**Four-wheel-drive robot car kit with a panning ultrasonic ranger**

**Who needs it and why**
- Schools and clubs that teach programming and mechanics.
- Students build the car, program it and bolt their own parts to it.

**Use**
- Carries 0.5 kg of extras on top.
- At least 0.6 m/s on a level floor, without the extras.
- Turns on the spot with the full payload on dry floors (friction up to 1).
- 10 mm free under the body, to pass over cables.
- The ranger looks at least 80° to each side.
- 1.6 hours per charge at an average of 10 W.
- Indoors, dry, 5 to 35 °C.

**Size and mass**
- Fits a storage bay 230 × 230 mm and 150 mm high.
- At most 1 kg ready to run, without payload.

**Must fit**
- A controller to the Arduino Mega 2560 pattern: 101.6 × 53.3 mm, with its standard holes and 2.54 mm sockets. Our lessons are written for it.
- Front accessories of up to 100 g that turn on a 3 mm pin.
- Students' own parts, on M3 screws.

**Handling**
- Students assemble it with screwdrivers and small spanners, without soldering.
- One switch stops all drives.
- It charges without being opened.
- It is carried and turned over with the battery inside; the battery must stay in place.

**Volume and cost**
- 2,000 kits a year.
- Factory cost: at most 80 euros a kit.
- Tooling: at most 15,000 euros in all.
- Processes and suppliers are open.

The designer's answer:

**Turning four fixed wheels**

Turning on the spot settles the layout. Steered front wheels at 35° lock on a 141 mm wheelbase still turn about a point 141 / tan 35° = 201 mm to the side. So I fix all four wheels, give each its own motor, and steer by running left and right at different speeds. The price is scrubbing.

With payload the car weighs 1.4 kg, or 3.4 N a wheel. On a track of 174 and a wheelbase of 141, the driving share of friction at each tyre is 70.5 / 112 of that load. At friction 1 a 65 mm wheel needs 3.4 × 0.63 × 0.0325 = 0.070 N m. The common TT plastic gear motor at 48:1 gives 0.08 N m stalled, 0.03 lasting, and 220 rpm free. Its 120:1 version would have torque to spare, but at 88 rpm the car makes 0.30 m/s, half of what is asked.

The wheel has little freedom. Above 74 mm the motor stalls in the turn. Below 62 mm the screw heads under the floor come closer than 10 mm to the ground. I take 65 mm, which gives π × 0.065 × 220 / 60 = 0.75 m/s free.

The wheel sits straight on the motor's 5.4 mm plastic shaft. Its middle is 20 mm outside the gearcase, and scrubbing adds 2.7 N sideways at the ground: 3.4 × 20 + 2.7 × 32.5, about 155 N mm. The flatted section has a modulus of about 10 mm³, so it sees about 15 MPa. Nylon yields near 50 MPa but lasts only to about 20 in repeated bending, and torque and the step at the flats add to the 15; a life test must show whether the shaft can do without an axle and bearings of my own.

**Packing the box**

A motor reaches 53 mm from its axle to the end of its strap. Pointed outward, the motors would reach 20 mm beyond the tyres; on this wheelbase the car would be 141 + 106 = 247 mm long, too long for the bay. Pointed at each other they leave 35 mm between them, and the tyres set the length at 206 mm. Across, a 137 mm box, 5.5 mm of air each side and two 26 mm tyres make 200 mm.

The tooling limit rules out a moulded body, because the wheels need that money. Laser-cut, folded sheet needs no mould or die. Steel 1 mm thick weighs nearly twice as much as 1.5 mm aluminium and would add about 290 g, taking a 900 g car past 1 kg. So deck, floor, two rails, sensor bracket and pack clamp are 1.5 mm 5052-H32, which folds at an inside radius of 1.5 mm. They are tumbled to take off burrs, then anodised black.

A floor with the walls folded up from it would save screws, but students would bolt motors down inside a well. I make each wall a separate channel. Its motors go on at the bench with two M3 × 25 screws and lock nuts each, and one rail pattern serves both sides. Pressed-in nuts let every box screw go in from outside. Under 5 N at mid-deck, across 113 mm between the flanges, a strip only 60 mm wide sees 140 / 22.5 = 6 MPa.

The battery needs 10 W × 1.6 h = 16 Wh. Seven AA nickel cells just hold that, but side by side they take 101 mm, and only 78 mm is free between the inner shaft ends. In two layers they stand 29 mm high in a 34 mm box, where the switch hangs 14 mm below the deck. A bought three-cell lithium-ion pack, 11.1 V and 1.8 Ah, holds 20 Wh in 66 × 52 × 16 mm and has its own protection. It lies at the rear under a folded clamp with foam. The 86 × 49 mm driver board lies amid the floor and the servo hangs in front, 0.9 mm from the board's edge.

The driver board steps the pack down to 6 V for motors and servo and to 5 V for the logic. Each motor has its own bridge, and a stall cuts the motor rail after 3 s. The toggle on the rear deck lies in the only feed from the pack. The charging socket joins on the pack's side of it.

**One millimetre over the pins**

The head needs under 0.001 N m to reach 300°/s in 0.1 s, so a micro servo would turn it. I still take a standard one, rated 0.13 N m. Its horn holds the bracket at two screws 29 mm apart, which suits a part that students will knock. That costs about 30 g.

Hung by its ears under the deck, the servo puts the bracket's underside at 66.5 mm above ground. At ±90° the bracket swings over the front edge of the shield, the board that brings controller pins out beside supply and ground. The stack must stay below it: deck top 51, posts 2.5, board 1.6, sockets 7.1, header bars 1, tails 2.3, in all 65.5 mm. The common 8.5 mm sockets would collide, so I use low sockets and low headers. The posts stay short too, which leaves the controller's solder tails 1.1 mm above the deck.

Four jumpers run from ranger to shield in long loops, for the whole pan. The driver's logic wires drop through a grommet behind the boards to a keyed plug. Motor, pack and switch leads have keyed plugs as well.

**Wheels and small parts**

At 8,000 wheels a year the whole tooling allowance is under 2 euros a wheel in the first year, so the moulds go here: one for an ABS rim and one for a natural rubber tyre, the same at all corners. The rim grips the shaft by crush ribs and goes on by hand. A turned acetal bush in the front skirt carries the accessory pin.

**Building and opening it**

The boards come soldered and the motors with their leads on; nuts, posts and bush are already pressed in. Motors go on the rails, and the rails on the floor. Driver, pack and clamp follow. Servo, switch, socket and grommet go into the loose deck. With the deck laid forward, its leads and the motors' are plugged in on the driver board, the pack's last and with the switch off. Then the deck goes down on four screws, followed by controller, shield, head and wheels. To open the box again, the logic and supply jumpers come off the shield first.

**Against the brief**

- Bay: met, 206 × 200 mm and about 130 mm high over the wire loops.
- Mass: met by estimate at 900 g: sheet 300, motors 120, wheels 125, pack 125, the rest 230.
- Payload: met in the deck when it is shared between both ends, 6 MPa of about 160 at yield; the shafts' 15 MPa awaits the life test. All of it at one corner puts about 6.3 N on one wheel and up to 6.3 × (20 + 32.5) / 10 = 33 MPa in its shaft; being past 20, that needs a metal axle or the buyer's consent to shared loads only, which isn't in yet.
- Speed: met, about 0.73 m/s. A rolling drag of 3 % of the weight, my assumption, takes 0.002 of each motor's 0.08 N m.
- Turning with payload: to be tested. 0.070 of 0.08 N m is a thin margin. The wheels slow to about 27 rpm, and the turn must come in bursts under 3 s or the stall cut-off acts. If a wheel stalls, the motors need more torque.
- Ground clearance: 11.6 mm under the screw heads on unloaded tyres. How far the hollow tyres sink is to be tested; more than 1.6 mm calls for stiffer ones.
- Pan: to be tested. The layout gives 90° each way, but only 1 mm above the header tails, and the heights of boards and sockets and the play in the servo all draw on that; these tolerances must be added up before release.
- Running time: 10 W takes 16 of the pack's 20 Wh, but the charging diode stops short of a full charge and 5 °C takes more, so what is left has to be measured. Whether lessons stay within 10 W is to be tested.
- Indoor use: met as to damp. Nothing is sealed, and dry rooms don't ask for it. The driver board's heat at 35 °C is still to be worked out.
- Controller: met with the kit's own board, on four of the pattern's six holes. A board with 8.5 mm sockets also fits the deck, but would lift the shield's pins 0.4 mm into the path of the head; it needs a spacer under the bracket and longer bracket screws, not yet drawn.
- Accessory pin: to be tested. The bush's bore is 3.0 mm and closes a little when pressed in, so it needs reaming for a running fit. How far the 100 g reach forward must be asked before bush and skirt can be calculated.
- M3 extras: met, with 3.2 mm holes along both ends of the deck. The boards and head take up its middle, the switch crowds one hole of the rear row and the socket's nut blocks another, and nuts under the deck mean opening the box.
- Hand assembly: to be tested. I estimate 60 to 115 N to push a wheel home; if hands can't, the crush ribs must shrink.
- Switch and charging: met.
- Battery when turned over: met, held on all sides with 0.5 mm of play.
- Cost and tooling: not costed; quotes must settle both first. Sheet parts without dies, one rail pattern, one rim, one tyre and bought drives serve both aims.

design.py (build123d, millimetres) builds the pieces and their assembly, and ends with product, the parts list, where each made piece names the folder of its shop programs. Its other words: bodies: what moves as one, the first standing still; joins: how the copies of a body hold; joints: a tree, each at 0 in the pose drawn; holds_by: the pair that keeps a setting, or hand, or load; rolls: how it runs on the floor; cables: drawn only; order: each copy with the way it comes from, and how far; show: about six seconds of the product at work; along: threaded on before the wire is fixed; yearly: how many are made in a year; spec: the ratings, loads, sizes and flows of such a product; drives: what moves each axis; tools: tool points with their payload. Part 1 of 2:

FILE: design.py
"""Four-wheel-drive robot car with a panning ultrasonic ranger. The front is -y; the car's left side is +x."""
import math

from build123d import *


# ---- Running gear
WHEEL_D, WHEEL_W = 65, 26
WHEELBASE, TRACK = 141, 174
AXLE_Z = WHEEL_D / 2
CORNERS = {"front left": (1, -1), "rear left": (1, 1), "front right": (-1, -1), "rear right": (-1, 1)}
SPOKE_TURN = {"front left": 10, "rear left": 63, "front right": 20, "rear right": 50}
RIM_FLANGE_R, RIM_SEAT_R, RIM_BORE_R, RIM_STEP_R = 25.8, 24.4, 22.7, 20.5
RIM_FLANGE_T, RIM_STEP_Z, RIM_WEB_Z = 1.5, 10, 7.5
SPOKES, SPOKE_TIP_W, SPOKE_ROOT_R, SPOKE_TOP_Z = 5, 6, 9, 11.8
DISH_R, DISH_Z, CAP_R = 8, 9.3, 4.8
HUB_D, HUB_END_Z, HUB_CORE_D, GUSSET_T = 9, -17.7, 3.4, 1.1
SOCKET_PLAY, SHAFT_GRIP = 0.1, 0.2  # the socket is larger than the TT motor's shaft, and smaller across its crush ribs, for a hand to press home
RIB_D, RIB_L, RIB_LEAD = 0.4, 4, 1  # a crush rib on each flat and each round of the socket
STAY_T, STAY_END_Z = 1.1, -11  # a rib in the barrel behind each spoke
TYRE_WALL, TYRE_SHOULDER, BEAD_W, BEAD_STRETCH = 2.7, 2.2, 2.2, 0.6
BLOCKS, TREAD_DEEP, BLOCK_L, BLOCK_CORNER, CARCASS_SHOULDER = 32, 1.2, 4.9, 0.6, 1.5
BLOCK_ROWS = [((0.7, 0.7), (3.1, 1.4)), ((4.5, 1.4), (6.9, 0.7)), ((8.3, 0.1), (12, -0.7))]  # each side of a block: how far from the middle, and its stagger along the tread

# ---- Box
SHEET, BEND_R = 1.5, 1.5
BOX_L, BOX_W = 187, 137
FLOOR_Z, DECK_Z, SKIRT_Z = 14, 51, 18
BEVEL_RUN, BEVEL_ANGLE = 9.5, 40
LIP_Y, LIP_ANGLE, LIP_L = 83.5, 20, 8.5  # the floor's turned-up ends
FLANGE_W, FLANGE_Y, RAIL_GAP, NOSE_RUN, NOSE_DROP, NOSE_RISE = 12, 82.8, 0.6, 5.4, 4.5, 0.7
CLINCH_HOLE = 4.2  # for M3 self-clinching nuts and standoffs
M3_CLEAR, M3_TAP, SMALL_HOLE = 3.4, 3, 2.4
SCREW_X, SCREW_YS = 62, (-78, -52.5, 52.5, 78)
DECK_HOLE, ROW_PITCH, ROW_HOLES = 3.2, 17.4, 7
FRONT_HOLES = [(53, -66), (53, -55), (42, -55), (42, -66), (40.3, -71.5), (53, -11.5)]  # each on both sides
REAR_HOLES = [(52, 58.5), (-52, 58.5), (40, 52), (46, 47)]
SLOT_X, SLOT_Y, SLOT_L, SLOT_W = 24.5, -44, 52, 4.5
SKIRT_HOLE_Z, STAR_R, PIVOT_HOLE, SIDE_STAR_X, SIDE_STAR_HOLE, PAIR_X = 31, 8.25, 7, 43.5, 6, 17.5
BUSH_D, BUSH_FLANGE_D, BUSH_FLANGE_T, BUSH_L, BUSH_BORE, BUSH_CHAMFER = 7.08, 8.5, 0.8, 4, 3, 0.4  # pressed into a reamed hole
CLIP_GROOVE_D, CLIP_GROOVE_W, CLIP_GROOVE_Z = 5, 0.75, -2.35  # for an E-clip DIN 6799 5 behind the skirt
SWITCH_AT, JACK_AT, GROMMET_AT = (17, 71), (-17, 71), (29, 51)
SWITCH_HOLE, JACK_HOLE, GROMMET_HOLE, GROMMET_BORE = 6.2, 8.2, 14, 10

# ---- TT gear motor, to its standard's sizes
GEAR_FRONT, GEAR_BACK, GEAR_W, GEAR_T = 11.3, 26.3, 22.5, 18.8
SHAFT_D, SHAFT_FLAT, SHAFT_OUT = 5.4, 3.7, 9
MOTOR_SCREW_X, MOTOR_SCREW_PITCH, PEG_X, PEG_D, LUG_X, HOOK_X = 20.5, 17.5, 11, 4, 14.3, 30.5
COLLAR_END, CAN_END, BRUSH_END, STRAP_END = 37, 46, 51, 53
CAN_D, CAN_FLAT, TAB_X, TAB_Y, TAB_Z, TAB_ROOT = 20.2, 15.1, 48.5, 5.6, 20, 3
TABS = [(-TAB_X, s * TAB_Y, TAB_Z) for s in (-1, 1)]
SHAFT_HOLE, PEG_HOLE, HOOK_SLOT = 8, 4.5, (3.6, 6.4)

# ---- Standard servo, to its data sheet
SERVO_L, SERVO_W, SERVO_EARS, SERVO_EAR_T, SERVO_UP, SERVO_DOWN = 40.4, 20, 54.5, 2.5, 10, 26.7
SERVO_PITCH, SERVO_HOLE, SERVO_AXIS, SERVO_PLAY = (49.5, 10), 4.4, 10.1, 0.5
COLLAR_Z, SPLINE_D, SPLINE_Z, SPLINE_TEETH, SPLINE_TAP = 11.6, 5.9, 15.4, 25, 4.8
HORN_Z, HORN_SEAT_Z, HORN_T, HORN_SCREW_X, HORN_GRIP = 19.5, 17, 2.4, 14.5, 0.06
PAN_Y = -35.5
SERVO_Y = PAN_Y + SERVO_AXIS - SERVO_L / 2
SERVO_Z = DECK_Z - SHEET - SERVO_EAR_T
HEAD_Z = SERVO_Z + HORN_Z

# ---- Sensor bracket, about the pan axis
BRACKET_W, BRACKET_FRONT, BRACKET_BACK = 56.6, -19, 12
EAR_W, EAR_H, EAR_HOLE_X, EAR_HOLE_ZS, RELIEF = 10, 22, 24.2, (6, 16), 1.5
BACK_W, BACK_H, BASE_REAR = 39, 23, 7.5
BACK_HOLES = [(10, 18, 3.2), (3, 12, 2.4), (16, 12, 2.4)]  # x on both sides, z, diameter
BASE_HOLES = [(23, 1.5, 3.2), (23, -8.5, 3.2), (HORN_SCREW_X, 0, 2.4)]  # x on both sides, y, diameter
HORN_ACCESS = 7

# ---- Boards. A connector is (x, y, turn, pins along, rows) on its board.
PCB, PITCH, PIN, PIN_HOLE, BOARD_HOLE = 1.6, 2.54, 0.64, 1, 3.2
BAR_H, PIN_OUT, PIN_TAIL, SOCKET_H, SOCKET_FLOOR, PLUG_H = 2.54, 6, 3, 7.1, 0.5, 14
LOW_BAR_H, LOW_PIN_OUT, LOW_PIN_TAIL = 1, 5, 2.3  # the shield's legs are low-profile headers, and the head swings 1 above their tails
BOX_HEADER_ENDS, BOX_HEADER_W, BOX_HEADER_H, BOX_HEADER_WALL, BOX_HEADER_KEY = 10.2, 8.9, 8.9, 1.2, 4.5  # for ribbon plugs to DIN 41651
TERMINAL_PITCH, TERMINAL_HOLE, TERMINAL_FRONT = 5, 1.3, 4
KEYED = {  # JST shrouded headers and their plugs, to the sizes of the XH and VH series
    "XH": {"pitch": 2.5, "ends": 4.9, "wide": 5.75, "high": 7, "floor": 2, "wall": 0.8, "mated": 9.8, "pin": 0.64, "hole": 1},
    "VH": {"pitch": 3.96, "ends": 5.84, "wide": 9.7, "high": 11, "floor": 3.2, "wall": 0.9, "mated": 16.5, "pin": 1.14, "hole": 1.7}}
KEY_W, KEY_PLAY = 1.2, 0.1
RANGER_W, RANGER_EDGES, RANGER_Z = 45, (-10, 9), 12  # the top and bottom edges, from the transducers' centres
RANGER_SCREW_IN, RANGER_HOLE = 2, 1.8
CAN_X, TRANSDUCER_D, TRANSDUCER_H, TRANSDUCER_PINS = 12.7, 16, 12, 10
CRYSTAL_AT, CRYSTAL_PINS, CRYSTAL_HOLE = (0, -7.2), 4.88, 0.8
RANGER_HEADER = (0, 7.6, 0, 4, 1)
# Arduino Mega 2560 outline, holes and sockets
CONTROLLER_OUTLINE = [(0, 0), (99.06, 0), (99.06, 1.27), (101.6, 3.81), (101.6, 38.1), (99.06, 40.64), (99.06, 51.82), (97.54, 53.34), (0, 53.34)]
CONTROLLER_SCREWS = [(13.97, 2.54), (15.24, 50.8), (66.04, 7.62), (66.04, 35.56)]
CONTROLLER_SPARE_HOLES = [(96.52, 2.54), (90.17, 50.8)]
STACK_PINS = {"power": (39.37, 2.54, 0, 6, 1), "digital high": (32.77, 50.8, 0, 8, 1), "digital low": (54.61, 50.8, 0, 8, 1)}
CONTROLLER_SOCKETS = {**STACK_PINS, "analog low": (59.69, 2.54, 0, 8, 1), "analog high": (82.55, 2.54, 0, 8, 1), "serial": (77.47, 50.8, 0, 8, 1), "end": (95.25, 29.21, 90, 18, 2)}
CONTROLLER_AT = (-55, -13)
CLINCH_POST_L = 4  # M3 self-clinching standoffs under the controller
SHIELD_OUTLINE = [(13.5, 0), (66.04, 0), (66.04, 2.54), (68.58, 5.08), (68.58, 37.85), (66.04, 40.39), (66.04, 53.34), (13.5, 53.34)]
SHIELD_LEGS = {**STACK_PINS, "analog": (57.15, 2.54, 0, 6, 1)}
SHIELD_BLOCKS = [(21.5 + 12.4 * k, 33.3, 0, 4, 3) for k in range(4)]  # D15..D0, rows signal, supply, ground
SHIELD_ANALOG = (34.8, 19, 0, 6, 3)  # A0..A5, the same rows
SHIELD_PORTS = {"serial": (51.6, 21.3, 0, 4, 1), "I2C": (51.6, 15.7, 0, 4, 1), "ranger": (54.1, 10, 0, 4, 1), "card": (36, 10, 0, 6, 1), "Bluetooth": (65.6, 18.1, -90, 6, 1)}
SHIELD_RADIO, SHIELD_LINK = (61.6, 18.1, -90, 6, 1), (19, 13.8, 0, 2, 1)
SHIELD_BOXES = {"parallel display": (34.4, 43.6, 0, 7, 2), "serial display": (56.9, 43.6, 0, 3, 2)}
SHIELD_HOLES = CONTROLLER_SCREWS[2:]
SHIELD_TERMINAL = (18.2, 6.3, -90, 2, 1)
DRIVER_SIZE = (86, 49)
POST_H, POST_STUD, POST_TAP = 6, 6, 4.5  # M3 standoffs
DRIVER_POSTS = [(s * x, y) for s in (-1, 1) for x, y in ((38, -20.5), (18, 20.5))]
MOTOR_SOCKET_X, MOTOR_SOCKET_Y, MOTOR_SOCKET_PITCH = 39.3, -7, 9
DRIVER_SOCKETS = {  # series, connector
    **{name: ("XH", (sx * MOTOR_SOCKET_X, MOTOR_SOCKET_Y + sy * MOTOR_SOCKET_PITCH / 2, -90, 2, 1)) for name, (sx, sy) in CORNERS.items()},
    "logic": ("XH", (29, 13, 0, 9, 1)), "deck": ("VH", (-32, 18.5, 0, 4, 1)), "pack": ("VH", (-37, 7.8, 0, 2, 1))}
LOGIC_PINS = ("ENA", "IN1", "IN2", "IN3", "IN4", "ENB", "SERVO", "GND", "+5V")
SERVO_HEADER = (22, -22.3, 0, 3, 1)

# ---- Battery pack and its clamp
PACK_W, PACK_L, PACK_H, PACK_Y, PACK_PLAY = 66, 52, 16, 54.5, 0.5
FOAM_L, FOAM_T, FOAM_FITTED = 60, 3, 2
CLAMP_W, CLAMP_BAND_Y, CLAMP_FOOT_X, CLAMP_SCREW_X, CLAMP_TAB = 12, 5.5, 47, 42, 11  # the band passes between the rear motors' nuts and shafts

UP, DOWN = (Align.CENTER, Align.CENTER, Align.MIN), (Align.CENTER, Align.CENTER, Align.MAX)
BEVEL_DROP = BEVEL_RUN * math.tan(math.radians(BEVEL_ANGLE))
RAIL_LOW, RAIL_HIGH = FLOOR_Z + SHEET, DECK_Z - SHEET
CLAMP_H = PACK_H + FOAM_FITTED + SHEET
CLAMP_X, CLAMP_Y = (size / 2 + PACK_PLAY + SHEET for size in (PACK_W, PACK_L))


def grid(wide, long, at=(0, 0)):
    """The four corners of a rectangle."""
    return [(at[0] + i * wide / 2, at[1] + j * long / 2) for i in (-1, 1) for j in (-1, 1)]


def ring(x, y, radius, count):
    return [(x + radius * math.cos(2 * math.pi * k / count), y + radius * math.sin(2 * math.pi * k / count)) for k in range(count)]


def seat(connector):
    x, y, turn = connector[:3]
    return Location((x, y, 0), (0, 0, turn))


def pins_of(connector, pitch=PITCH):
    """Where a connector's pins stand on its board, row by row."""
    along, rows = connector[3:]
    spots = [seat(connector) * Pos((i - (along - 1) / 2) * pitch, (j - (rows - 1) / 2) * pitch) for j in range(rows) for i in range(along)]
    return [(spot.position.X, spot.position.Y) for spot in spots]


# ---- Sheet pieces
DECK_LINE = [(-BOX_L / 2, SKIRT_Z), (-BOX_L / 2, DECK_Z - BEVEL_DROP), (BEVEL_RUN - BOX_L / 2, DECK_Z), (BOX_L / 2 - BEVEL_RUN, DECK_Z), (BOX_L / 2, DECK_Z - BEVEL_DROP), (BOX_L / 2, SKIRT_Z)]
LIP_TIP = (LIP_Y + LIP_L * math.cos(math.radians(LIP_ANGLE)), FLOOR_Z + LIP_L * math.sin(math.radians(LIP_ANGLE)))
FLOOR_LINE = [LIP_TIP, (LIP_Y, FLOOR_Z), (-LIP_Y, FLOOR_Z), (-LIP_TIP[0], LIP_TIP[1])]
RAIL_LINE = [(-FLANGE_W, RAIL_HIGH), (0, RAIL_HIGH), (0, RAIL_LOW), (-FLANGE_W, RAIL_LOW)]
BRACKET_LINE = [(BRACKET_BACK, BACK_H), (BRACKET_BACK, 0), (BRACKET_FRONT, 0), (BRACKET_FRONT, EAR_H)]
CLAMP_TONGUE_LINE = [(-CLAMP_Y, CLAMP_H - CLAMP_TAB), (-CLAMP_Y, CLAMP_H), (CLAMP_Y, CLAMP_H), (CLAMP_Y, CLAMP_H - CLAMP_TAB)]
BEND_OUT = BEND_R + SHEET
RAIL_END = BOX_L / 2 - SHEET - RAIL_GAP
RAIL_NOSE = [(FLANGE_Y, RAIL_LOW + BEND_OUT), (RAIL_END, RAIL_LOW + BEND_OUT + NOSE_RISE), (RAIL_END, RAIL_HIGH - BEND_OUT - NOSE_DROP), (RAIL_END - NOSE_RUN, RAIL_HIGH - BEND_OUT), (FLANGE_Y, RAIL_HIGH - BEND_OUT)]

BOX_SCREWS = [(s * SCREW_X, y) for s in (1, -1) for y in SCREW_YS]
DECK_SCREWS = grid(2 * SCREW_X, 2 * SCREW_YS[-1])
SERVO_SCREWS = grid(SERVO_PITCH[1], SERVO_PITCH[0], (0, SERVO_Y))
CONTROLLER_POSTS = [(CONTROLLER_AT[0] + x, CONTROLLER_AT[1] + y) for x, y in CONTROLLER_SCREWS]
RANGER_OUTLINE = [(-RANGER_W / 2, RANGER_EDGES[0]), (RANGER_W / 2, RANGER_EDGES[0]), (RANGER_W / 2, RANGER_EDGES[1]), (-RANGER_W / 2, RANGER_EDGES[1])]
RANGER_SCREWS = [(x - math.copysign(RANGER_SCREW_IN, x), y - math.copysign(RANGER_SCREW_IN, y)) for x, y in RANGER_OUTLINE]
CLAMP_HOLES = [(s * CLAMP_SCREW_X, CLAMP_BAND_Y) for s in (-1, 1)]
CLAMP_SCREWS = [(x, PACK_Y + y) for x, y in CLAMP_HOLES]
DECK_HOLES = {  # diameter: places
    M3_CLEAR: BOX_SCREWS, CLINCH_HOLE: CONTROLLER_POSTS,
    DECK_HOLE: [((k - ROW_HOLES // 2) * ROW_PITCH, y) for y in (SCREW_YS[0], SCREW_YS[-1]) for k in range(ROW_HOLES)] + [(s * x, y) for s in (1, -1) for x, y in FRONT_HOLES] + REAR_HOLES,
    SERVO_HOLE: SERVO_SCREWS, SWITCH_HOLE: [SWITCH_AT], JACK_HOLE: [JACK_AT], GROMMET_HOLE: [GROMMET_AT]}
SKIRT_HOLES = {  # the rear skirt has the same holes
    PIVOT_HOLE: [(0, SKIRT_HOLE_Z)],
    SIDE_STAR_HOLE: [(s * SIDE_STAR_X, SKIRT_HOLE_Z) for s in (1, -1)],
    DECK_HOLE: [(s * PAIR_X, SKIRT_HOLE_Z) for s in (1, -1)],
    SMALL_HOLE: ring(0, SKIRT_HOLE_Z, STAR_R, 8) + ring(SIDE_STAR_X, SKIRT_HOLE_Z, STAR_R, 4) + ring(-SIDE_STAR_X, SKIRT_HOLE_Z, STAR_R, 4)}
RAIL_HOLES = {
    SHAFT_HOLE: [(s * WHEELBASE / 2, AXLE_Z) for s in (1, -1)],
    PEG_HOLE: [(s * (WHEELBASE / 2 - PEG_X), AXLE_Z) for s in (1, -1)],
    M3_CLEAR: grid(WHEELBASE - 2 * MOTOR_SCREW_X, MOTOR_SCREW_PITCH, (0, AXLE_Z))}
HOOK_SLOTS = [(s * (WHEELBASE / 2 - HOOK_X), AXLE_Z) for s in (1, -1)]
FLANGE_HOLES = [  # y, outer face, diameter: a nut for each screw of floor and deck, and two spare holes on top
    *[(y, RAIL_LOW, CLINCH_HOLE) for y in SCREW_YS], *[(y, RAIL_HIGH, CLINCH_HOLE if abs(y) == SCREW_YS[-1] else M3_CLEAR) for y in SCREW_YS]]


def folded(line):
    """The section of a sheet whose outer face follows the line, with the metal on its right."""
    with BuildSketch(mode=Mode.PRIVATE) as section:
        with BuildLine():
            FilletPolyline(*line, radius=BEND_OUT)
            offset(amount=SHEET, side=Side.RIGHT)
        make_face()
    return section.sketch


def holes(table):
    with BuildSketch(mode=Mode.PRIVATE) as pattern:
        for d, places in table.items():
            with Locations(*places):
                Circle(d / 2)
    return pattern.sketch


def deck_openings():
    with BuildSketch(mode=Mode.PRIVATE) as openings:
        with Locations((SLOT_X, SLOT_Y), (-SLOT_X, SLOT_Y)):
            RectangleRounded(SLOT_W, SLOT_L, 1.5)
        with Locations((0, SERVO_Y)):
            RectangleRounded(SERVO_W + SERVO_PLAY, SERVO_L + SERVO_PLAY, 0.8)
    return openings.sketch


def make_deck():
    with BuildPart() as deck:
        extrude(Plane.YZ * folded(DECK_LINE), amount=BOX_W / 2, both=True)
        extrude(Plane.XY.offset(DECK_Z) * (holes(DECK_HOLES) + deck_openings()), amount=SHEET, both=True, mode=Mode.SUBTRACT)
        extrude(Plane.XZ * holes(SKIRT_HOLES), amount=BOX_L, both=True, mode=Mode.SUBTRACT)
    return deck.part


def make_floor():
    with BuildPart() as floor:
        extrude(Plane.YZ * folded(FLOOR_LINE), amount=BOX_W / 2, both=True)
        extrude(holes({M3_CLEAR: BOX_SCREWS + DRIVER_POSTS, CLINCH_HOLE: CLAMP_SCREWS}), amount=DECK_Z, dir=(0, 0, 1), mode=Mode.SUBTRACT)
    return floor.part


def make_side_rail():
    """A channel whose outer face is x = 0; it fits either side."""
    with BuildPart() as rail:
        extrude(Plane.XZ * folded(RAIL_LINE), amount=FLANGE_Y, both=True)
        with BuildSketch(Plane.YZ):
            Polygon(*RAIL_NOSE, align=None)
            mirror(about=Plane.YZ)
        extrude(amount=SHEET, dir=(-1, 0, 0))
        with BuildSketch(Plane.YZ):
            add(holes(RAIL_HOLES))
            with Locations(*HOOK_SLOTS):
                RectangleRounded(*HOOK_SLOT, 0.8)
        extrude(amount=SHEET, both=True, mode=Mode.SUBTRACT)
        for y, z, d in FLANGE_HOLES:
            with Locations((SCREW_X - BOX_W / 2, y, z)):
                Cylinder(d / 2, 2 * SHEET, mode=Mode.SUBTRACT)
    return rail.part


def make_pack_clamp():
    """A band over the pack with a foot at each end, and a tongue whose tabs stop the pack fore and aft."""
    half = [(CLAMP_X - SHEET / 2, CLAMP_H - SHEET / 2), (CLAMP_X - SHEET / 2, SHEET / 2), (CLAMP_FOOT_X, SHEET / 2)]
    with BuildPart() as clamp:
        with BuildSketch(Plane.XZ.offset(-CLAMP_BAND_Y)):
            with BuildLine():
                FilletPolyline(*[(-x, z) for x, z in reversed(half)], *half, radius=BEND_R + SHEET / 2)
            trace(line_width=SHEET)
        extrude(amount=CLAMP_W / 2, both=True)
        extrude(Plane.YZ * folded(CLAMP_TONGUE_LINE), amount=CLAMP_W / 2, both=True)
        extrude(holes({M3_CLEAR: CLAMP_HOLES}), amount=SHEET, both=True, mode=Mode.SUBTRACT)
    return clamp.part


def bracket_ears():
    """The two ears seen from the front, scalloped round the transducers."""
    with BuildSketch(mode=Mode.PRIVATE) as ears:
        with Locations(((BRACKET_W - EAR_W) / 2, 0)):
            Rectangle(EAR_W, EAR_H, align=(Align.CENTER, Align.MIN))
        fillet(ears.vertices().group_by(Axis.Y)[-1], 2.5)
        with Locations((CAN_X, RANGER_Z)):
            Circle(TRANSDUCER_D / 2 + 0.4, mode=Mode.SUBTRACT)
        mirror(about=Plane.YZ)
    return ears.sketch


def bracket_back():
    with BuildSketch(mode=Mode.PRIVATE) as back:
        Rectangle(BACK_W, BACK_H, align=(Align.CENTER, Align.MIN))
        fillet(back.vertices().group_by(Axis.Y)[-1], 2)
    return back.sketch


def bracket_base():
    """The flat between the bends, with a tongue between the ears."""
    front, rear, ear = BRACKET_FRONT + BEND_OUT, BRACKET_BACK - BEND_OUT, BRACKET_W / 2 - EAR_W
    with BuildSketch(mode=Mode.PRIVATE) as base:
        Polygon((0, BRACKET_FRONT), (ear - RELIEF, BRACKET_FRONT), (ear - RELIEF, front + RELIEF), (ear, front + RELIEF), (ear, front), (BRACKET_W / 2, front),
                (BRACKET_W / 2, BASE_REAR), (BACK_W / 2, BASE_REAR), (BACK_W / 2, rear), (0, rear), align=None)
        fillet([v for v in base.vertices() if math.isclose(v.Y, front + RELIEF)], 0.7)
        fillet(base.vertices().group_by(Axis.X)[-1].sort_by(Axis.Y)[-1], 2)
        mirror(about=Plane.YZ)
    return base.sketch


def both_sides(table):
    found = {}
    for x, y, d in table:
        found.setdefault(d, []).extend([(x, y), (-x, y)])
    return found


EAR_HOLES = {**both_sides([(EAR_HOLE_X, z, DECK_HOLE) for z in EAR_HOLE_ZS]), RANGER_HOLE: [(x, RANGER_Z - y) for x, y in RANGER_SCREWS]}
BASE_PATTERN = {**both_sides(BASE_HOLES), HORN_ACCESS: [(0, 0)]}


def make_sensor_bracket():
    with BuildPart() as bracket:
        extrude(Plane.XZ.offset(-BRACKET_FRONT) * bracket_ears(), amount=BEND_OUT, dir=(0, 1, 0))
        extrude(Plane.XZ.offset(-BRACKET_BACK) * bracket_back(), amount=BEND_OUT, dir=(0, -1, 0))
        extrude(bracket_base(), amount=SHEET, dir=(0, 0, 1))
        extrude(Plane.YZ * folded(BRACKET_LINE), amount=BRACKET_W, both=True, mode=Mode.INTERSECT)  # the bends
        with Locations((0, BRACKET_FRONT, 0)):  # the tongue stays flat
            Box(BRACKET_W - 2 * (EAR_W + RELIEF), BEND_OUT, SHEET, align=(Align.CENTER, Align.MIN, Align.MIN))
        extrude(Plane.XZ.offset(-BRACKET_FRONT) * holes(EAR_HOLES), amount=SHEET, both=True, mode=Mode.SUBTRACT)
        extrude(Plane.XZ.offset(-BRACKET_BACK) * holes(both_sides(BACK_HOLES)), amount=SHEET, both=True, mode=Mode.SUBTRACT)
        extrude(holes(BASE_PATTERN), amount=SHEET, both=True, mode=Mode.SUBTRACT)
    return bracket.part


def make_pivot_bush():
    with BuildPart() as bush:
        Cylinder(BUSH_FLANGE_D / 2, BUSH_FLANGE_T, align=UP)
        Cylinder(BUSH_D / 2, BUSH_L, align=DOWN)
        chamfer(bush.edges().group_by(Axis.Z)[0], BUSH_CHAMFER)
        with BuildSketch(Plane.XY.offset(CLIP_GROOVE_Z)):
            Circle(BUSH_D)
            Circle(CLIP_GROOVE_D / 2, mode=Mode.SUBTRACT)
        extrude(amount=CLIP_GROOVE_W, mode=Mode.SUBTRACT)
        Hole(BUSH_BORE / 2)
    return bush.part


# ---- Wheel; z points outward from the tyre's middle
def window(grow):
    """The opening between two spokes, about +x."""
    half = math.pi / SPOKES - math.asin(SPOKE_TIP_W / 2 / RIM_STEP_R)
    tip = (RIM_STEP_R * math.cos(half), RIM_STEP_R * math.sin(half))
    with BuildSketch(mode=Mode.PRIVATE) as opening:
        with BuildLine():
            Polyline(tip, (SPOKE_ROOT_R, 0), (tip[0], -tip[1]))
            ThreePointArc((tip[0], -tip[1]), (RIM_STEP_R, 0), tip)
        make_face()
        fillet(opening.vertices().sort_by(Axis.X)[0], 3)
        fillet(opening.vertices().sort_by(Axis.X)[-2:], 0.8)
        if grow:
            offset(amount=grow)
    return opening.sketch


def rim_hollows():
    """What is cored from behind: a channel in each spoke, the hub and its ribbed socket for the flatted shaft."""
    socket_end = BOX_W / 2 - SHEET + SHAFT_OUT - TRACK / 2
    with BuildPart(mode=Mode.PRIVATE) as hollows:
        with BuildSketch(Plane.XY.offset(RIM_WEB_Z)):
            with PolarLocations(0, SPOKES):
                Polygon((DISH_R + 1.8, -3.6), (RIM_STEP_R - 1, -1.6), (RIM_STEP_R - 1, 1.6), (DISH_R + 1.8, 3.6), align=None)
        extrude(amount=2, taper=3)
        with Locations((0, 0, socket_end)):
            Cone(HUB_CORE_D / 2, HUB_CORE_D / 2 - 0.25, DISH_Z - socket_end, align=UP)
        with BuildSketch(Plane.XY.offset(HUB_END_Z)):
            Circle((SHAFT_D + SOCKET_PLAY) / 2)
            Rectangle(SHAFT_FLAT + SOCKET_PLAY, 2 * SHAFT_D, mode=Mode.INTERSECT)
        extrude(amount=socket_end - HUB_END_Z)
        flat, arc = ((size - SHAFT_GRIP + RIB_D) / 2 for size in (SHAFT_FLAT, SHAFT_D))
        with Locations((0, 0, socket_end - RIB_L)), Locations((flat, 0), (-flat, 0), (0, arc), (0, -arc)):  # crush ribs, which run out toward the mouth
            Cylinder(RIB_D / 2, RIB_L, align=UP, mode=Mode.SUBTRACT)
            Cone(0, RIB_D / 2, RIB_LEAD, align=DOWN, mode=Mode.SUBTRACT)
        with BuildSketch(Plane.XY.offset(HUB_END_Z)):  # lead-in
            Circle(SHAFT_D / 2 + 0.4)
            Rectangle(SHAFT_FLAT + 0.8, 2 * SHAFT_D, mode=Mode.INTERSECT)
        extrude(amount=0.7, taper=45)
    return hollows.part


def make_rim():
    face, flange = WHEEL_W / 2, WHEEL_W / 2 - RIM_FLANGE_T
    with BuildPart() as rim:
        with BuildSketch(Plane.XZ) as section:
            Polygon((0, SPOKE_TOP_Z - 0.5), (CAP_R - 0.4, SPOKE_TOP_Z - 0.5), (CAP_R, DISH_Z), (DISH_R - 0.8, DISH_Z), (DISH_R, SPOKE_TOP_Z),  # cap and dish
                    (RIM_STEP_R - 1, SPOKE_TOP_Z - 0.6), (RIM_STEP_R + 0.4, RIM_STEP_Z), (RIM_BORE_R - 0.1, RIM_STEP_Z), (RIM_BORE_R + 0.1, face),  # spokes and step
                    (RIM_FLANGE_R, face), (RIM_FLANGE_R, flange + 0.1), (RIM_SEAT_R, flange), (RIM_SEAT_R, -flange), (RIM_FLANGE_R, -flange - 0.1), (RIM_FLANGE_R, -face),  # tyre seat
                    (RIM_BORE_R + 0.3, -face), (RIM_BORE_R - 0.05, RIM_WEB_Z), (HUB_D / 2 + 0.05, RIM_WEB_Z), (HUB_D / 2 - 0.25, HUB_END_Z), (0, HUB_END_Z), align=None)
            fillet(section.vertices().group_by(Axis.Y)[-1], 0.7)
            fillet([v for v in section.vertices() if math.isclose(v.Y, RIM_WEB_Z)], 0.8)  # roots of hub and barrel
        revolve(axis=Axis.Z)
        opening = loft([Plane.XY.offset(RIM_WEB_Z) * window(0), Plane.XY.offset(face) * window(0.2)], mode=Mode.PRIVATE)
        with PolarLocations(0, SPOKES, start_angle=180 / SPOKES):
            add(opening, mode=Mode.SUBTRACT)
        root = Plane.XY.offset(RIM_WEB_Z) * Pos(HUB_D / 2 + 1.8, 0) * Face.make_rect(6, GUSSET_T)
        toe = Plane.XY.offset(-6) * Pos(HUB_D / 2 - 0.5, 0) * Face.make_rect(1.4, GUSSET_T - 0.25)
        gusset = loft([root, toe], mode=Mode.PRIVATE)
        root = Plane.XY.offset(RIM_WEB_Z) * Pos((RIM_STEP_R + RIM_BORE_R) / 2 + 0.3, 0) * Face.make_rect(RIM_BORE_R - RIM_STEP_R + 0.6, STAY_T)
        toe = Plane.XY.offset(STAY_END_Z) * Pos(RIM_BORE_R + 0.2, 0) * Face.make_rect(0.8, STAY_T - 0.35)
        stay = loft([root, toe], mode=Mode.PRIVATE)
        with PolarLocations(0, SPOKES):
            add([gusset, stay])
        add(rim_hollows(), mode=Mode.SUBTRACT)
    return rim.part


def tyre_room():
    """The inside of the tyre, from bead to bead, as (r, z) of one half."""
    side, bead = WHEEL_W / 2 - TYRE_WALL + 0.3, WHEEL_W / 2 - RIM_FLANGE_T
    return [(RIM_FLANGE_R + 0.1, WHEEL_W / 2 - 0.2), (RIM_FLANGE_R + 0.1, bead), (RIM_SEAT_R - BEAD_STRETCH, bead), (RIM_SEAT_R - BEAD_STRETCH, bead - BEAD_W),
            (RIM_FLANGE_R, bead - BEAD_W), (RIM_FLANGE_R + 1.5, side), (WHEEL_D / 2 - TYRE_WALL - 1, side), (WHEEL_D / 2 - TYRE_WALL, side - 1)]


def tyre_section(radius, shoulder):
    half = [(radius, WHEEL_W / 2), (RIM_FLANGE_R + 1.5, WHEEL_W / 2), *tyre_room()]
    with BuildSketch(Plane.XZ, mode=Mode.PRIVATE) as section:
        Polygon(*half, *[(r, -z) for r, z in reversed(half)], align=None)
        fillet(section.vertices().group_by(Axis.X)[-1], shoulder)
    return section.sketch


def tread_blocks():
    """One pitch of the tread: three blocks each side of the middle, staggered opposite ways."""
    with BuildPart(mode=Mode.PRIVATE) as blocks:
        with BuildSketch(Plane.YZ.offset(WHEEL_D / 2 - TYRE_SHOULDER)) as pitch:
            for (inner, inner_shift), (outer, outer_shift) in BLOCK_ROWS:
                for turn in (0, 180):
                    Polygon((inner_shift - BLOCK_L / 2, inner), (inner_shift + BLOCK_L / 2, inner), (outer_shift + BLOCK_L / 2, outer), (outer_shift - BLOCK_L / 2, outer), rotation=turn, align=None)
            fillet(pitch.vertices(), BLOCK_CORNER)
        extrude(amount=2 * TYRE_SHOULDER)
        revolve(tyre_section(WHEEL_D / 2, TYRE_SHOULDER), axis=Axis.Z, mode=Mode.INTERSECT)  # the crown
    return blocks.part


def make_tyre():
    blocks = tread_blocks()
    with BuildPart() as tyre:
        revolve(tyre_section(WHEEL_D / 2 - TREAD_DEEP, CARCASS_SHOULDER), axis=Axis.Z)
        with PolarLocations(0, BLOCKS, start_angle=180 / BLOCKS):
            add(blocks)
    return tyre.part


# ---- Boards; the underside is z = 0
def rectangle(size):
    low_left, high_left, low_right, high_right = grid(*size)
    return [low_left, low_right, high_right, high_left]


def board(outline, drills):
    with BuildPart() as laminate:
        with BuildSketch():
            Polygon(*outline, align=None)
            add(holes(drills), mode=Mode.SUBTRACT)
        extrude(amount=PCB)
    return laminate.part


def all_pins(connectors, pitch=PITCH):
    return [pin for connector in connectors for pin in pins_of(connector, pitch)]


def keyed_pins(series, connector):
    return pins_of(connector, KEYED[series]["pitch"])


TRANSDUCER_LEGS = grid(2 * CAN_X, TRANSDUCER_PINS)
CRYSTAL_LEGS = [(CRYSTAL_AT[0] + s * CRYSTAL_PINS / 2, CRYSTAL_AT[1]) for s in (-1, 1)]


def make_controller_board():
    return board(CONTROLLER_OUTLINE, {BOARD_HOLE: CONTROLLER_SCREWS + CONTROLLER_SPARE_HOLES, PIN_HOLE: all_pins(CONTROLLER_SOCKETS.values())})


def make_shield_board():
    strips = [*SHIELD_LEGS.values(), *SHIELD_BLOCKS, SHIELD_ANALOG, *SHIELD_PORTS.values(), *SHIELD_BOXES.values(), SHIELD_RADIO, SHIELD_LINK]
    return board(SHIELD_OUTLINE, {BOARD_HOLE: SHIELD_HOLES, PIN_HOLE: all_pins(strips), TERMINAL_HOLE: pins_of(SHIELD_TERMINAL, TERMINAL_PITCH)})


def make_driver_board():
    drills = {BOARD_HOLE: DRIVER_POSTS, PIN_HOLE: pins_of(SERVO_HEADER)}
    for series, connector in DRIVER_SOCKETS.values():
        drills.setdefault(KEYED[series]["hole"], []).extend(keyed_pins(series, connector))
    return board(rectangle(DRIVER_SIZE), drills)


def make_ranger_board():
    return board(RANGER_OUTLINE, {RANGER_HOLE: RANGER_SCREWS, PIN_HOLE: pins_of(RANGER_HEADER) + TRANSDUCER_LEGS, CRYSTAL_HOLE: CRYSTAL_LEGS})


# ---- Bought: gear motor. The side that lies on the rail is z = 0, the can points to -x.
def can_section(grow=0):
    with BuildSketch(mode=Mode.PRIVATE) as section:
        with Locations((0, GEAR_T / 2)):
            Circle(CAN_D / 2 + grow)
            Rectangle(2 * CAN_D, CAN_FLAT + 2 * grow, mode=Mode.INTERSECT)
    return section.sketch


def make_gearcase():
    with BuildPart() as case:
        with Locations(((GEAR_FRONT - GEAR_BACK) / 2, 0, 0)):
            Box(GEAR_FRONT + GEAR_BACK, GEAR_W, GEAR_T, align=UP)
        fillet(case.edges().filter_by(Axis.Z).group_by(Axis.X)[-1], 5)
        chamfer(case.faces().sort_by(Axis.Z)[-1].edges() + case.faces().sort_by(Axis.Z)[0].edges(), 0.5)
        extrude(Plane.YZ.offset(-COLLAR_END) * (can_section(1.1) - can_section()), amount=COLLAR_END - GEAR_BACK, dir=(1, 0, 0))
        with BuildSketch(Plane.XY.offset(GEAR_T / 2)):  # front lug
            with Locations((LUG_X - 2, 0)):
                SlotCenterToCenter(4, 5.4)
            with Locations((LUG_X, 0)):
                Circle(1.5, mode=Mode.SUBTRACT)
        extrude(amount=1.5, both=True)
        with Locations((-PEG_X, 0, 0)):
            Cylinder(PEG_D / 2, 2, align=DOWN)
        with Locations((-HOOK_X, 0, -0.3), (-HOOK_X, 0, GEAR_T + 0.3)):  # hooks for the strap
            Box(2.5, 5.2, 2.4)
        with Locations((-MOTOR_SCREW_X, MOTOR_SCREW_PITCH / 2), (-MOTOR_SCREW_X, -MOTOR_SCREW_PITCH / 2)):
            Hole(1.6)
        Hole(SHAFT_D / 2 + 0.05)
    return case.part


def make_motor_can():
    with BuildPart() as can:
        extrude(Plane.YZ.offset(-CAN_END) * can_section(), amount=CAN_END - GEAR_BACK, dir=(1, 0, 0))
    return can.part


def make_motor_tab():
    """A brush's solder tab; its tip is z = 0."""
    with BuildPart() as tab:
        Box(2.2, 0.4, TAB_Z - (GEAR_T + CAN_FLAT) / 2 + TAB_ROOT, align=DOWN)
    return tab.part


def make_brush_cap():
    tab = make_motor_tab()
    with BuildPart() as cap:
        extrude(Plane.YZ.offset(-BRUSH_END) * can_section(), amount=BRUSH_END - CAN_END, dir=(1, 0, 0))
        with Locations(Plane.YZ.offset(-BRUSH_END) * Pos(0, GEAR_T / 2)):
            Cylinder(5, STRAP_END - BRUSH_END - 0.6, align=DOWN)
        with Locations(*TABS):
            add(tab, mode=Mode.SUBTRACT)
    return cap.part


def make_motor_strap():
    with BuildPart() as strap:
        with Locations((-STRAP_END, 0, GEAR_T / 2)):
            Box(STRAP_END - HOOK_X + 3, 8, CAN_FLAT + 3.4, align=(Align.MIN, Align.CENTER, Align.CENTER))
        with Locations((0.6 - STRAP_END, 0, GEAR_T / 2)):
            Box(STRAP_END, 8, CAN_FLAT + 2.2, align=(Align.MIN, Align.CENTER, Align.CENTER), mode=Mode.SUBTRACT)
        with Locations((-HOOK_X, 0, GEAR_T / 2)):
            Box(2.5, 5.4, 2 * GEAR_T, mode=Mode.SUBTRACT)
    return strap.part


def make_wheel_shaft():
    with BuildPart() as shaft:
        with BuildSketch(Plane.XY.offset(-SHAFT_OUT)):
            Circle(SHAFT_D / 2)
            Rectangle(SHAFT_FLAT, SHAFT_D, mode=Mode.INTERSECT)
        extrude(amount=GEAR_T + 2 * SHAFT_OUT)
        Cylinder(SHAFT_D / 2, GEAR_T, align=UP)
    return shaft.part


# ---- Bought: servo. The ears' underside is z = 0, the output is the z axis.
def make_servo_case():
    middle = SERVO_Y - PAN_Y
    with BuildPart() as case:
        with BuildSketch(Plane.XY.offset(-SERVO_DOWN)):
            with Locations((0, middle)):
                RectangleRounded(SERVO_W, SERVO_L, 1)
        extrude(amount=SERVO_DOWN + SERVO_UP)
        with BuildSketch(Plane.YZ):  # the lid steps down at its front
            front = middle - SERVO_L / 2
            Polygon((front, SERVO_UP - 1.2), (front + 2, SERVO_UP - 1.2), (front + 4, SERVO_UP), (front, SERVO_UP), align=None)
        extrude(amount=SERVO_W, both=True, mode=Mode.SUBTRACT)
        with BuildSketch(Plane.XY.offset(SERVO_UP)):  # label recess
            with Locations((0, front + 10.5)):
                RectangleRounded(15, 10, 2)
        extrude(amount=-0.3, mode=Mode.SUBTRACT)
        with BuildSketch():
            with Locations((0, middle)):
                RectangleRounded(SERVO_W - 1, SERVO_EARS, 1.5)
                with GridLocations(SERVO_PITCH[1], SERVO_PITCH[0], 2, 2):
                    Circle(SERVO_HOLE / 2, mode=Mode.SUBTRACT)
        extrude(amount=SERVO_EAR_T)
        with BuildSketch(Plane.XY.offset(SERVO_UP)):  # covers of the output and of the last gear
            Circle(6.5)
            with Locations((0, -7.5)):
                Circle(4.5)
        extrude(amount=COLLAR_Z - SERVO_UP)
        with Locations((0, 0, COLLAR_Z)):
            Hole(SPLINE_D / 2 + 0.05, 6)
        with Locations((0, SERVO_AXIS, 6 - SERVO_DOWN)):  # the lead's sleeve
            Box(6, 0.8, 3)
    return case.part


def spline_section(d):
    with BuildSketch(mode=Mode.PRIVATE) as section:
        Polygon(*[ring(0, 0, d / 2 - 0.25 * (k % 2), 2 * SPLINE_TEETH)[k] for k in range(2 * SPLINE_TEETH)], align=None)
    return section.sketch


def make_servo_output():
    with BuildPart() as output:
        with Locations((0, 0, COLLAR_Z)):
            Cylinder(SPLINE_D / 2, 6, align=DOWN)
        extrude(Plane.XY.offset(COLLAR_Z) * spline_section(SPLINE_D), amount=SPLINE_Z - COLLAR_Z)
        with Locations((0, 0, SPLINE_Z)):
            Hole(M3_TAP / 2, SPLINE_TAP)
    return output.part


def make_servo_horn():
    with BuildPart() as horn:
        with BuildSketch(Plane.XY.offset(HORN_Z)):
            SlotCenterToCenter(2 * HORN_SCREW_X + 2, 6)
            Circle(5.5)
            with Locations((HORN_SCREW_X, 0), (-HORN_SCREW_X, 0), (9, 0), (-9, 0)):
                Circle(1.1, mode=Mode.SUBTRACT)
        extrude(amount=-HORN_T)
        with Locations((0, 0, HORN_Z)):
            Cylinder(4.3, HORN_Z - COLLAR_Z - 0.6, align=DOWN)
        extrude(Plane.XY.offset(COLLAR_Z) * spline_section(SPLINE_D - HORN_GRIP), amount=SPLINE_Z - COLLAR_Z, mode=Mode.SUBTRACT)
        with Locations((0, 0, HORN_Z)):
            CounterBoreHole(1.6, 3.1, HORN_Z - HORN_SEAT_Z)
    return horn.part


# ---- Bought: parts on the boards. The board's face is z = 0.
def make_header_pins(along, rows, bar_h=BAR_H, out=PIN_OUT, tail=PIN_TAIL):
    with BuildPart() as pins:
        with GridLocations(PITCH, PITCH, along, rows):
            with Locations((0, 0, -tail)):
                Box(PIN, PIN, tail + bar_h + out, align=UP)
            with Locations((0, 0, bar_h / 2)):  # swage that anchors the pin in the bar
                Box(1.2, 1.2, 0.4 * bar_h)
    return pins.part


def make_header_bar(along, rows, bar_h=BAR_H):
    pins = make_header_pins(along, rows, bar_h)
    with BuildPart() as bar:
        Box(along * PITCH, rows * PITCH, bar_h, align=UP)
        add(pins, mode=Mode.SUBTRACT)
    return bar.part


def make_box_shroud(along, rows):
    """The walls round a header for a ribbon plug; the key's slot faces -y."""
    length, pins = (along - 1) * PITCH + BOX_HEADER_ENDS, make_header_pins(along, rows)
    with BuildPart() as shroud:
        Box(length, BOX_HEADER_W, BOX_HEADER_H, align=UP)
        with BuildSketch(Plane.XY.offset(BAR_H)):
            Rectangle(length - 2 * BOX_HEADER_WALL, BOX_HEADER_W - 2 * BOX_HEADER_WALL)
            Rectangle(BOX_HEADER_KEY, BOX_HEADER_W, align=(Align.CENTER, Align.MAX))
        extrude(amount=BOX_HEADER_H, mode=Mode.SUBTRACT)
        add(pins, mode=Mode.SUBTRACT)
    return shroud.part


def make_socket_strip(along, rows):
    with BuildPart() as strip:
        with BuildSketch():
            Rectangle(along * PITCH, rows * PITCH)
            with GridLocations(PITCH, PITCH, along, rows):
                Rectangle(PIN, PIN, mode=Mode.SUBTRACT)
        extrude(amount=SOCKET_H)
        with Locations((0, 0, SOCKET_FLOOR)), GridLocations(PITCH, PITCH, along, rows):
            Box(1.2, 1.2, SOCKET_H, align=UP, mode=Mode.SUBTRACT)
    return strip.part


def make_socket_contacts(along, rows):
    with BuildPart() as contacts:
        with Locations((0, 0, SOCKET_FLOOR)), GridLocations(PITCH, PITCH, along, rows):
            Box(PIN, PIN, PIN_TAIL + SOCKET_FLOOR, align=DOWN)
            Box(1.2, 1.2, SOCKET_H - 1.5, align=UP)
            with Locations((0, 0, 1)):  # the springs grip a 0.64 pin
                Box(PIN - 0.03, PIN - 0.03, SOCKET_H, align=UP, mode=Mode.SUBTRACT)
    return contacts.part


def make_plug(ways):
    """The housing on the end of a jumper wire, of the supply lead or of the servo's lead."""
    with BuildPart() as plug:
        Box(PITCH - 0.06, ways * PITCH - 0.06, PLUG_H, align=UP)
        with GridLocations(PITCH, PITCH, 1, ways):
            Box(PIN - 0.03, PIN - 0.03, PIN_OUT + 0.5, align=UP, mode=Mode.SUBTRACT)
            with Locations((PITCH / 2, 0, 6)):  # latch window
                Box(0.6, 1.4, 3, mode=Mode.SUBTRACT)
    return plug.part


def make_link():
    """The cap that joins two pins."""
    with BuildPart() as link:
        Box(2 * PITCH - 0.06, PITCH - 0.06, PIN_OUT, align=UP)
        with GridLocations(PITCH, 1, 2, 1):
            Box(PIN - 0.03, PIN - 0.03, PIN_OUT, align=UP, mode=Mode.SUBTRACT)
    return link.part


def keyed_room(series, ways, play=0):
    """The section of a keyed plug: its body, and two ribs on one side that run in slots of the shroud."""
    size = KEYED[series]
    span = (ways - 1) * size["pitch"]
    with BuildSketch(mode=Mode.PRIVATE) as room:
        Rectangle(span + size["ends"] - 2 * size["wall"] + play, size["wide"] - 2 * size["wall"] + play)
        with GridLocations(span, 1, 2, 1):
            Rectangle(KEY_W + play, (size["wide"] + play) / 2, align=(Align.CENTER, Align.MIN))
    return room.sketch


def make_keyed_pins(series, ways):
    size = KEYED[series]
    with BuildPart() as pins:
        with GridLocations(size["pitch"], 1, ways, 1):
            with Locations((0, 0, -PIN_TAIL)):
                Box(size["pin"], size["pin"], PIN_TAIL + size["high"] - 0.5, align=UP)
            with Locations((0, 0, size["floor"] / 2)):  # swage that anchors the pin
                Box(size["pin"] + 0.6, size["pin"] + 0.6, 1)
    return pins.part


def make_keyed_shroud(series, ways):
    size, pins = KEYED[series], make_keyed_pins(series, ways)
    with BuildPart() as shroud:
        Box((ways - 1) * size["pitch"] + size["ends"], size["wide"], size["high"], align=UP)
        extrude(Plane.XY.offset(size["floor"]) * keyed_room(series, ways), amount=size["high"], mode=Mode.SUBTRACT)
        add(pins, mode=Mode.SUBTRACT)
    return shroud.part


def make_keyed_plug(series, ways):
    """As it sits in its shroud."""
    size = KEYED[series]
    with BuildPart() as plug:
        extrude(Plane.XY.offset(size["floor"]) * keyed_room(series, ways, -KEY_PLAY), amount=size["mated"] - size["floor"])
        chamfer(plug.faces().sort_by(Axis.Z)[0].edges(), 0.3)
        with GridLocations(size["pitch"], 1, ways, 1):  # the contacts grip the pins
            Box(size["pin"] - 0.03, size["pin"] - 0.03, size["high"], align=UP, mode=Mode.SUBTRACT)
    return plug.part


def make_terminal_housing(poles):
    """Wires enter from -y."""
    with BuildPart() as housing:
        with BuildSketch(Plane.YZ):
            Polygon((-TERMINAL_FRONT, 0), (3.6, 0), (3.6, 6.4), (3.2, 10), (1.4 - TERMINAL_FRONT, 10), (-TERMINAL_FRONT, 6.4), align=None)
        extrude(amount=poles * TERMINAL_PITCH / 2, both=True)
        with GridLocations(TERMINAL_PITCH, 1, poles, 1):
            with Locations((0, -1, 1.2)):
                Box(3.8, 6.8, 5.2, align=UP, mode=Mode.SUBTRACT)
            with Locations((0, 0, 6)):
                Cylinder(1.9, 5, align=UP, mode=Mode.SUBTRACT)
            Cylinder(0.5, 4, mode=Mode.SUBTRACT)
    return housing.part


def make_terminal_clamp():
    """One pole: cage, leg and screw."""
    with BuildPart() as clamp:
        with Locations((0, 0, 1.2)):
            Box(3.8, 4.8, 5.2, align=UP)
            Cylinder(0.5, 5, align=DOWN)
        with Locations((0, 0, 2)):
            Box(2.4, 6, 3.4, align=UP, mode=Mode.SUBTRACT)
        with Locations((0, 0, 6.4)):  # screw head
            Cylinder(1.8, 2.6, align=UP)
        with Locations((0, 0, 9)):
            Box(4, 0.6, 1.6, mode=Mode.SUBTRACT)
    return clamp.part


def make_transducer_can():
    with BuildPart() as can:
        Cylinder(TRANSDUCER_D / 2, TRANSDUCER_H, align=UP)
        with Locations((0, 0, TRANSDUCER_H)):
            Hole(6.4, 3)
        fillet(can.edges().group_by(Axis.Z)[-1], 0.5)
        with Locations((0, TRANSDUCER_PINS / 2), (0, -TRANSDUCER_PINS / 2)):
            Cylinder(0.45, PIN_TAIL, align=DOWN)
        with Locations((0, 0, TRANSDUCER_H - 3)):  # the sounding cone
            Cone(3, 1.5, 2, align=UP)
    return can.part


def make_transducer_mesh():
    with BuildPart() as mesh:
        with BuildSketch(Plane.XY.offset(TRANSDUCER_H - 3)):
            Circle(6.4)
            Circle(3, mode=Mode.SUBTRACT)
        extrude(amount=1.6)
    return mesh.part


def make_crystal():
    with BuildPart() as crystal:
        with BuildSketch():
            SlotOverall(11, 4.6)
        extrude(amount=0.6)
        with BuildSketch():
            SlotOverall(10.2, 3.8)
        extrude(amount=3.5)
        fillet(crystal.edges().group_by(Axis.Z)[-1], 0.5)
        with GridLocations(CRYSTAL_PINS, 1, 2, 1):
            Cylinder(0.25, PIN_TAIL, align=DOWN)
    return crystal.part


# ---- Bought: supply
def make_pack():
    with BuildPart() as pack:
        Box(PACK_W, PACK_L, PACK_H, align=UP)
        fillet(pack.edges(), 1.5)
    return pack.part


def make_pack_foam():
    with BuildPart() as foam:
        Box(FOAM_L, CLAMP_W, FOAM_T, align=DOWN)
    return foam.part


def make_switch_bush():
    """The panel's back is z = 0."""
    with BuildPart() as bush:
        Box(13.2, 7.9, 0.6, align=DOWN)
        Cylinder(3, 9, align=UP)
        with Locations((0, 0, 9)):
            Hole(2.2, 4.3)
        with Locations(*[(x, 0, -9.7) for x in (0, 4.7)]):  # terminals
            Box(0.8, 2, 4.2, align=DOWN)
    return bush.part


def make_switch_case():
    with BuildPart() as case:
        with Locations((0, 0, -0.6)):
            Box(12.8, 7.5, 9.1, align=DOWN)
    return case.part


def make_switch_lever():
    with BuildPart() as lever:
        with Locations(Location((0, 0, 6.9), (0, 12.5, 0))):
            Sphere(2.16)
            Cone(1, 1.5, 11.1, align=UP)
            with Locations((0, 0, 11.1)):
                Sphere(1.5)
    return lever.part

def make_power_socket():
    """For a 5.5 x 2.1 plug; the panel's face is z = 0."""
    with BuildPart() as jack:
        Cylinder(5, 2, align=UP)
        Cylinder(4, 8, align=DOWN)
        Cylinder(3.25, 13, align=DOWN)
        with Locations((0, 0, 2)):
            Hole(2.9, 9)
        with Locations((0, 0, -7)):
            Cylinder(1, 8, align=UP)
    return jack.part


def make_grommet():
    with BuildPart() as grommet:
        with Locations((0, 0, 1), (0, 0, -SHEET - 1)):
            Cylinder(GROMMET_HOLE / 2 + 2, 2)
        fillet(grommet.edges().filter_by(GeomType.CIRCLE), 0.8)
        Cylinder(GROMMET_HOLE / 2, SHEET, align=DOWN)
        Hole(GROMMET_BORE / 2)
    return grommet.part


# ---- Bought: fasteners
def make_pan_screw(d, length, head_d, head_h):
    with BuildPart() as screw:
        Cylinder(head_d / 2, head_h, align=UP)
        fillet(screw.edges().group_by(Axis.Z)[-1], 0.55 * head_h)
        Cylinder(d / 2, length, align=DOWN)
        chamfer(screw.edges().group_by(Axis.Z)[0], 0.12 * d)
        with Locations((0, 0, head_h)):  # cross recess
            Box(0.5 * head_d, 0.22 * d, head_h, mode=Mode.SUBTRACT)
            Box(0.22 * d, 0.5 * head_d, head_h, mode=Mode.SUBTRACT)
    return screw.part


def make_nut(d, flats, height):
    with BuildPart() as nut:
        Cylinder(0.58 * flats, height, align=UP)
        chamfer(nut.edges().filter_by(GeomType.CIRCLE), 0.07 * flats)
        with BuildSketch():
            RegularPolygon(flats / 2, 6, major_radius=False)
            Circle(d / 2, mode=Mode.SUBTRACT)
        extrude(amount=height, mode=Mode.INTERSECT)
    return nut.part


def make_lock_nut():
    """M3, with its nylon insert."""
    plain = make_nut(3, 5.5, 2.4)
    with BuildPart() as nut:
        add(plain)
        with Locations((0, 0, 2.4)):
            Cone(2.6, 2.2, 1.6, align=UP)
        Hole(1.5)
    return nut.part


def make_clinch_nut():
    with BuildPart() as nut:
        Cylinder(3.15, 1.5, align=UP)
        Cylinder(CLINCH_HOLE / 2, 0.9, align=DOWN)
        Hole(1.5)
    return nut.part


def make_clinch_standoff():
    with BuildPart() as standoff:
        Cylinder(CLINCH_HOLE / 2, CLINCH_POST_L, align=UP)
        Hole(M3_TAP / 2)
    return standoff.part


def make_e_clip():
    with BuildPart() as clip:
        with BuildSketch():
            Circle(5.5)
            Circle(CLIP_GROOVE_D / 2, mode=Mode.SUBTRACT)
            Rectangle(6, 4.1, align=(Align.MIN, Align.CENTER), mode=Mode.SUBTRACT)
        extrude(amount=0.7)
    return clip.part


def make_square_nut(d, flats, height):
    with BuildPart() as nut:
        Box(flats, flats, height, align=UP)
        Hole(d / 2)
    return nut.part


def make_standoff():
    with BuildPart() as standoff:
        with BuildSketch():
            RegularPolygon(2.75, 6, major_radius=False, rotation=30)
        extrude(amount=POST_H)
        Cylinder(1.5, POST_STUD, align=DOWN)
        with Locations((0, 0, POST_H)):
            Hole(1.5, POST_TAP)
    return standoff.part


# ---- Where things stand
FLIP = Rot(180, 0, 0)
ON_TOP = Pos(0, 0, PCB)
SERVO = Pos(0, PAN_Y, SERVO_Z)
HEAD = Pos(0, PAN_Y, HEAD_Z)
RANGER = HEAD * Location((0, BRACKET_FRONT + SHEET, RANGER_Z), (-90, 0, 0))
CONTROLLER = Pos(*CONTROLLER_AT, RAIL_HIGH + CLINCH_POST_L)
SHIELD = CONTROLLER * Pos(0, 0, PCB + SOCKET_H + LOW_BAR_H)
DRIVER = Pos(0, 0, RAIL_LOW + POST_H)
PACK = Pos(0, PACK_Y, RAIL_LOW)
BUSH = Location((0, -BOX_L / 2, SKIRT_HOLE_Z), (90, 0, 0))
SWITCH = Pos(*SWITCH_AT, RAIL_HIGH)
MOTORS = {name: Location(Plane((sx * (BOX_W / 2 - SHEET), sy * WHEELBASE / 2, AXLE_Z), x_dir=(0, sy, 0), z_dir=(-sx, 0, 0))) for name, (sx, sy) in CORNERS.items()}
WHEELS = {name: Location(Plane((sx * TRACK / 2, sy * WHEELBASE / 2, AXLE_Z), x_dir=(0, 1, 0), z_dir=(sx, 0, 0))) * Rot(0, 0, SPOKE_TURN[name]) for name, (sx, sy) in CORNERS.items()}
SHAFTS = [wheel * FLIP * Pos(0, 0, TRACK / 2 - BOX_W / 2 + SHEET) for wheel in WHEELS.values()]
MOTOR_BOLTS = [motor * Pos(-MOTOR_SCREW_X, s * MOTOR_SCREW_PITCH / 2) for motor in MOTORS.values() for s in (1, -1)]
RANGER_BOLTS = [RANGER * Pos(x, y) for x, y in RANGER_SCREWS]
SOCKETS = {size: [CONTROLLER * ON_TOP * seat(c) for c in CONTROLLER_SOCKETS.values() if c[3:] == size] for size in ((6, 1), (8, 1), (18, 2))}
SOCKETS[6, 1].append(SHIELD * ON_TOP * seat(SHIELD_RADIO))
LEGS = {size: [SHIELD * seat(c) * FLIP for c in SHIELD_LEGS.values() if c[3:] == size] for size in ((6, 1), (8, 1))}
HEADERS = {(3, 1): [DRIVER * ON_TOP * seat(SERVO_HEADER)], (4, 1): [RANGER * ON_TOP * seat(RANGER_HEADER)]}
for connector in (SHIELD_LINK, *SHIELD_BLOCKS, SHIELD_ANALOG, *SHIELD_PORTS.values()):
    HEADERS.setdefault(connector[3:], []).append(SHIELD * ON_TOP * seat(connector))
BOX_HEADERS = {c[3:]: SHIELD * ON_TOP * seat(c) for c in SHIELD_BOXES.values()}
KEYED_SOCKETS = {name: (series, c[3], DRIVER * ON_TOP * seat(c)) for name, (series, c) in DRIVER_SOCKETS.items()}  # series, ways, place
KEYED_PLACES = {kind: [place for *other, place in KEYED_SOCKETS.values() if tuple(other) == kind] for kind in (("XH", 2), ("XH", 9), ("VH", 2), ("VH", 4))}
TERMINAL = SHIELD * ON_TOP * seat(SHIELD_TERMINAL)
TRANSDUCERS = [RANGER * Pos(s * CAN_X, 0) * FLIP for s in (1, -1)]


def plug_on(frame, connector, pin):
    return frame * Pos(*pins_of(connector)[pin], PCB + BAR_H)


def shield_pin(number, row):
    """A plug on digital pin number; rows are signal, supply and ground."""
    return plug_on(SHIELD, SHIELD_BLOCKS[3 - number // 4], 3 - number % 4 + 4 * row)


SHIELD_WIRES = {"ranger supply": (1, 1), "trigger": (4, 0), "echo": (2, 0), "ranger ground": (0, 2), "ENA": (8, 0), "IN1": (7, 0), "IN2": (6, 0), "IN3": (5, 0), "IN4": (10, 0), "ENB": (3, 0), "SERVO": (11, 0)}
SHIELD_PLUGS = {name: shield_pin(*pin) for name, pin in SHIELD_WIRES.items()}
SUPPLY_PINS = {"+5V": 6, "GND": 12}  # the supply and ground pins of port A0
SUPPLY_PLUG = plug_on(SHIELD, SHIELD_ANALOG, SUPPLY_PINS["+5V"])
SERVO_PLUG = plug_on(DRIVER, SERVO_HEADER, 1) * Rot(0, 0, 90)
RANGER_PLUGS = {name: plug_on(RANGER, RANGER_HEADER, k) for k, name in enumerate(("ranger supply", "trigger", "echo", "ranger ground"))}


# ---- Wiring
def port(frame, at, way, body="chassis"):
    """A cable's end on a part: the point and the direction in which the cable leaves it."""
    start = (frame * Pos(*at)).position
    return body, start, (frame * Pos(*at) * Pos(*way)).position - start


def plug_port(frame, body="chassis"):
    return port(frame, (0, 0, PLUG_H), (0, 0, 1), body)


def keyed_port(name, pin):
    """Where a wire leaves a keyed plug."""
    series, ways, place = KEYED_SOCKETS[name]
    return port(place, ((pin - (ways - 1) / 2) * KEYED[series]["pitch"], 0, KEYED[series]["mated"]), (0, 0, 1))


def switch_port(k):
    return port(SWITCH, (4.7 * k, -1, -12.5), (0, -1, 0))


def socket_port(x, y):
    return port(Pos(*JACK_AT, DECK_Z), (3.2 * x, 3.2 * y, -11.5), (x, y, 0))


def cable(colour, d, start, way, end):
    """From one port along the points of its way to another; a point may carry its own direction."""
    spots = [start[1], *(Vector(p[:3]) for p in way), end[1]]
    middle = [["chassis", list(p[:3]), list(p[3:]) or list(((b - a).normalized() + (c - b).normalized()).normalized())] for p, a, b, c in zip(way, spots, spots[1:], spots[2:])]
    return {"d": d, "finish": f"{colour} plastic", "through": [[start[0], list(start[1]), list(start[2])], *middle, [end[0], list(end[1]), list(-end[2])]]}


def through_grommet(k):
    """Down through the grommet, in place k of its bore, and a quarter turn forward."""
    x, y = ring(*GROMMET_AT, 3.2, len(LOGIC_PINS))[k]
    return [(x, y, DECK_Z + 5, 0, 0, -1), (x, y, DECK_Z - 3, 0, 0, -1), (x, TURN_Y, DECK_Z - 3 - (y - TURN_Y), 0, -1, 0)]


JUMPER_D, LEAD_D, POWER_D, SERVO_WIRE_D, TURN_Y = 1.3, 1.4, 1.6, 1.3, GROMMET_AT[1] - 8.5
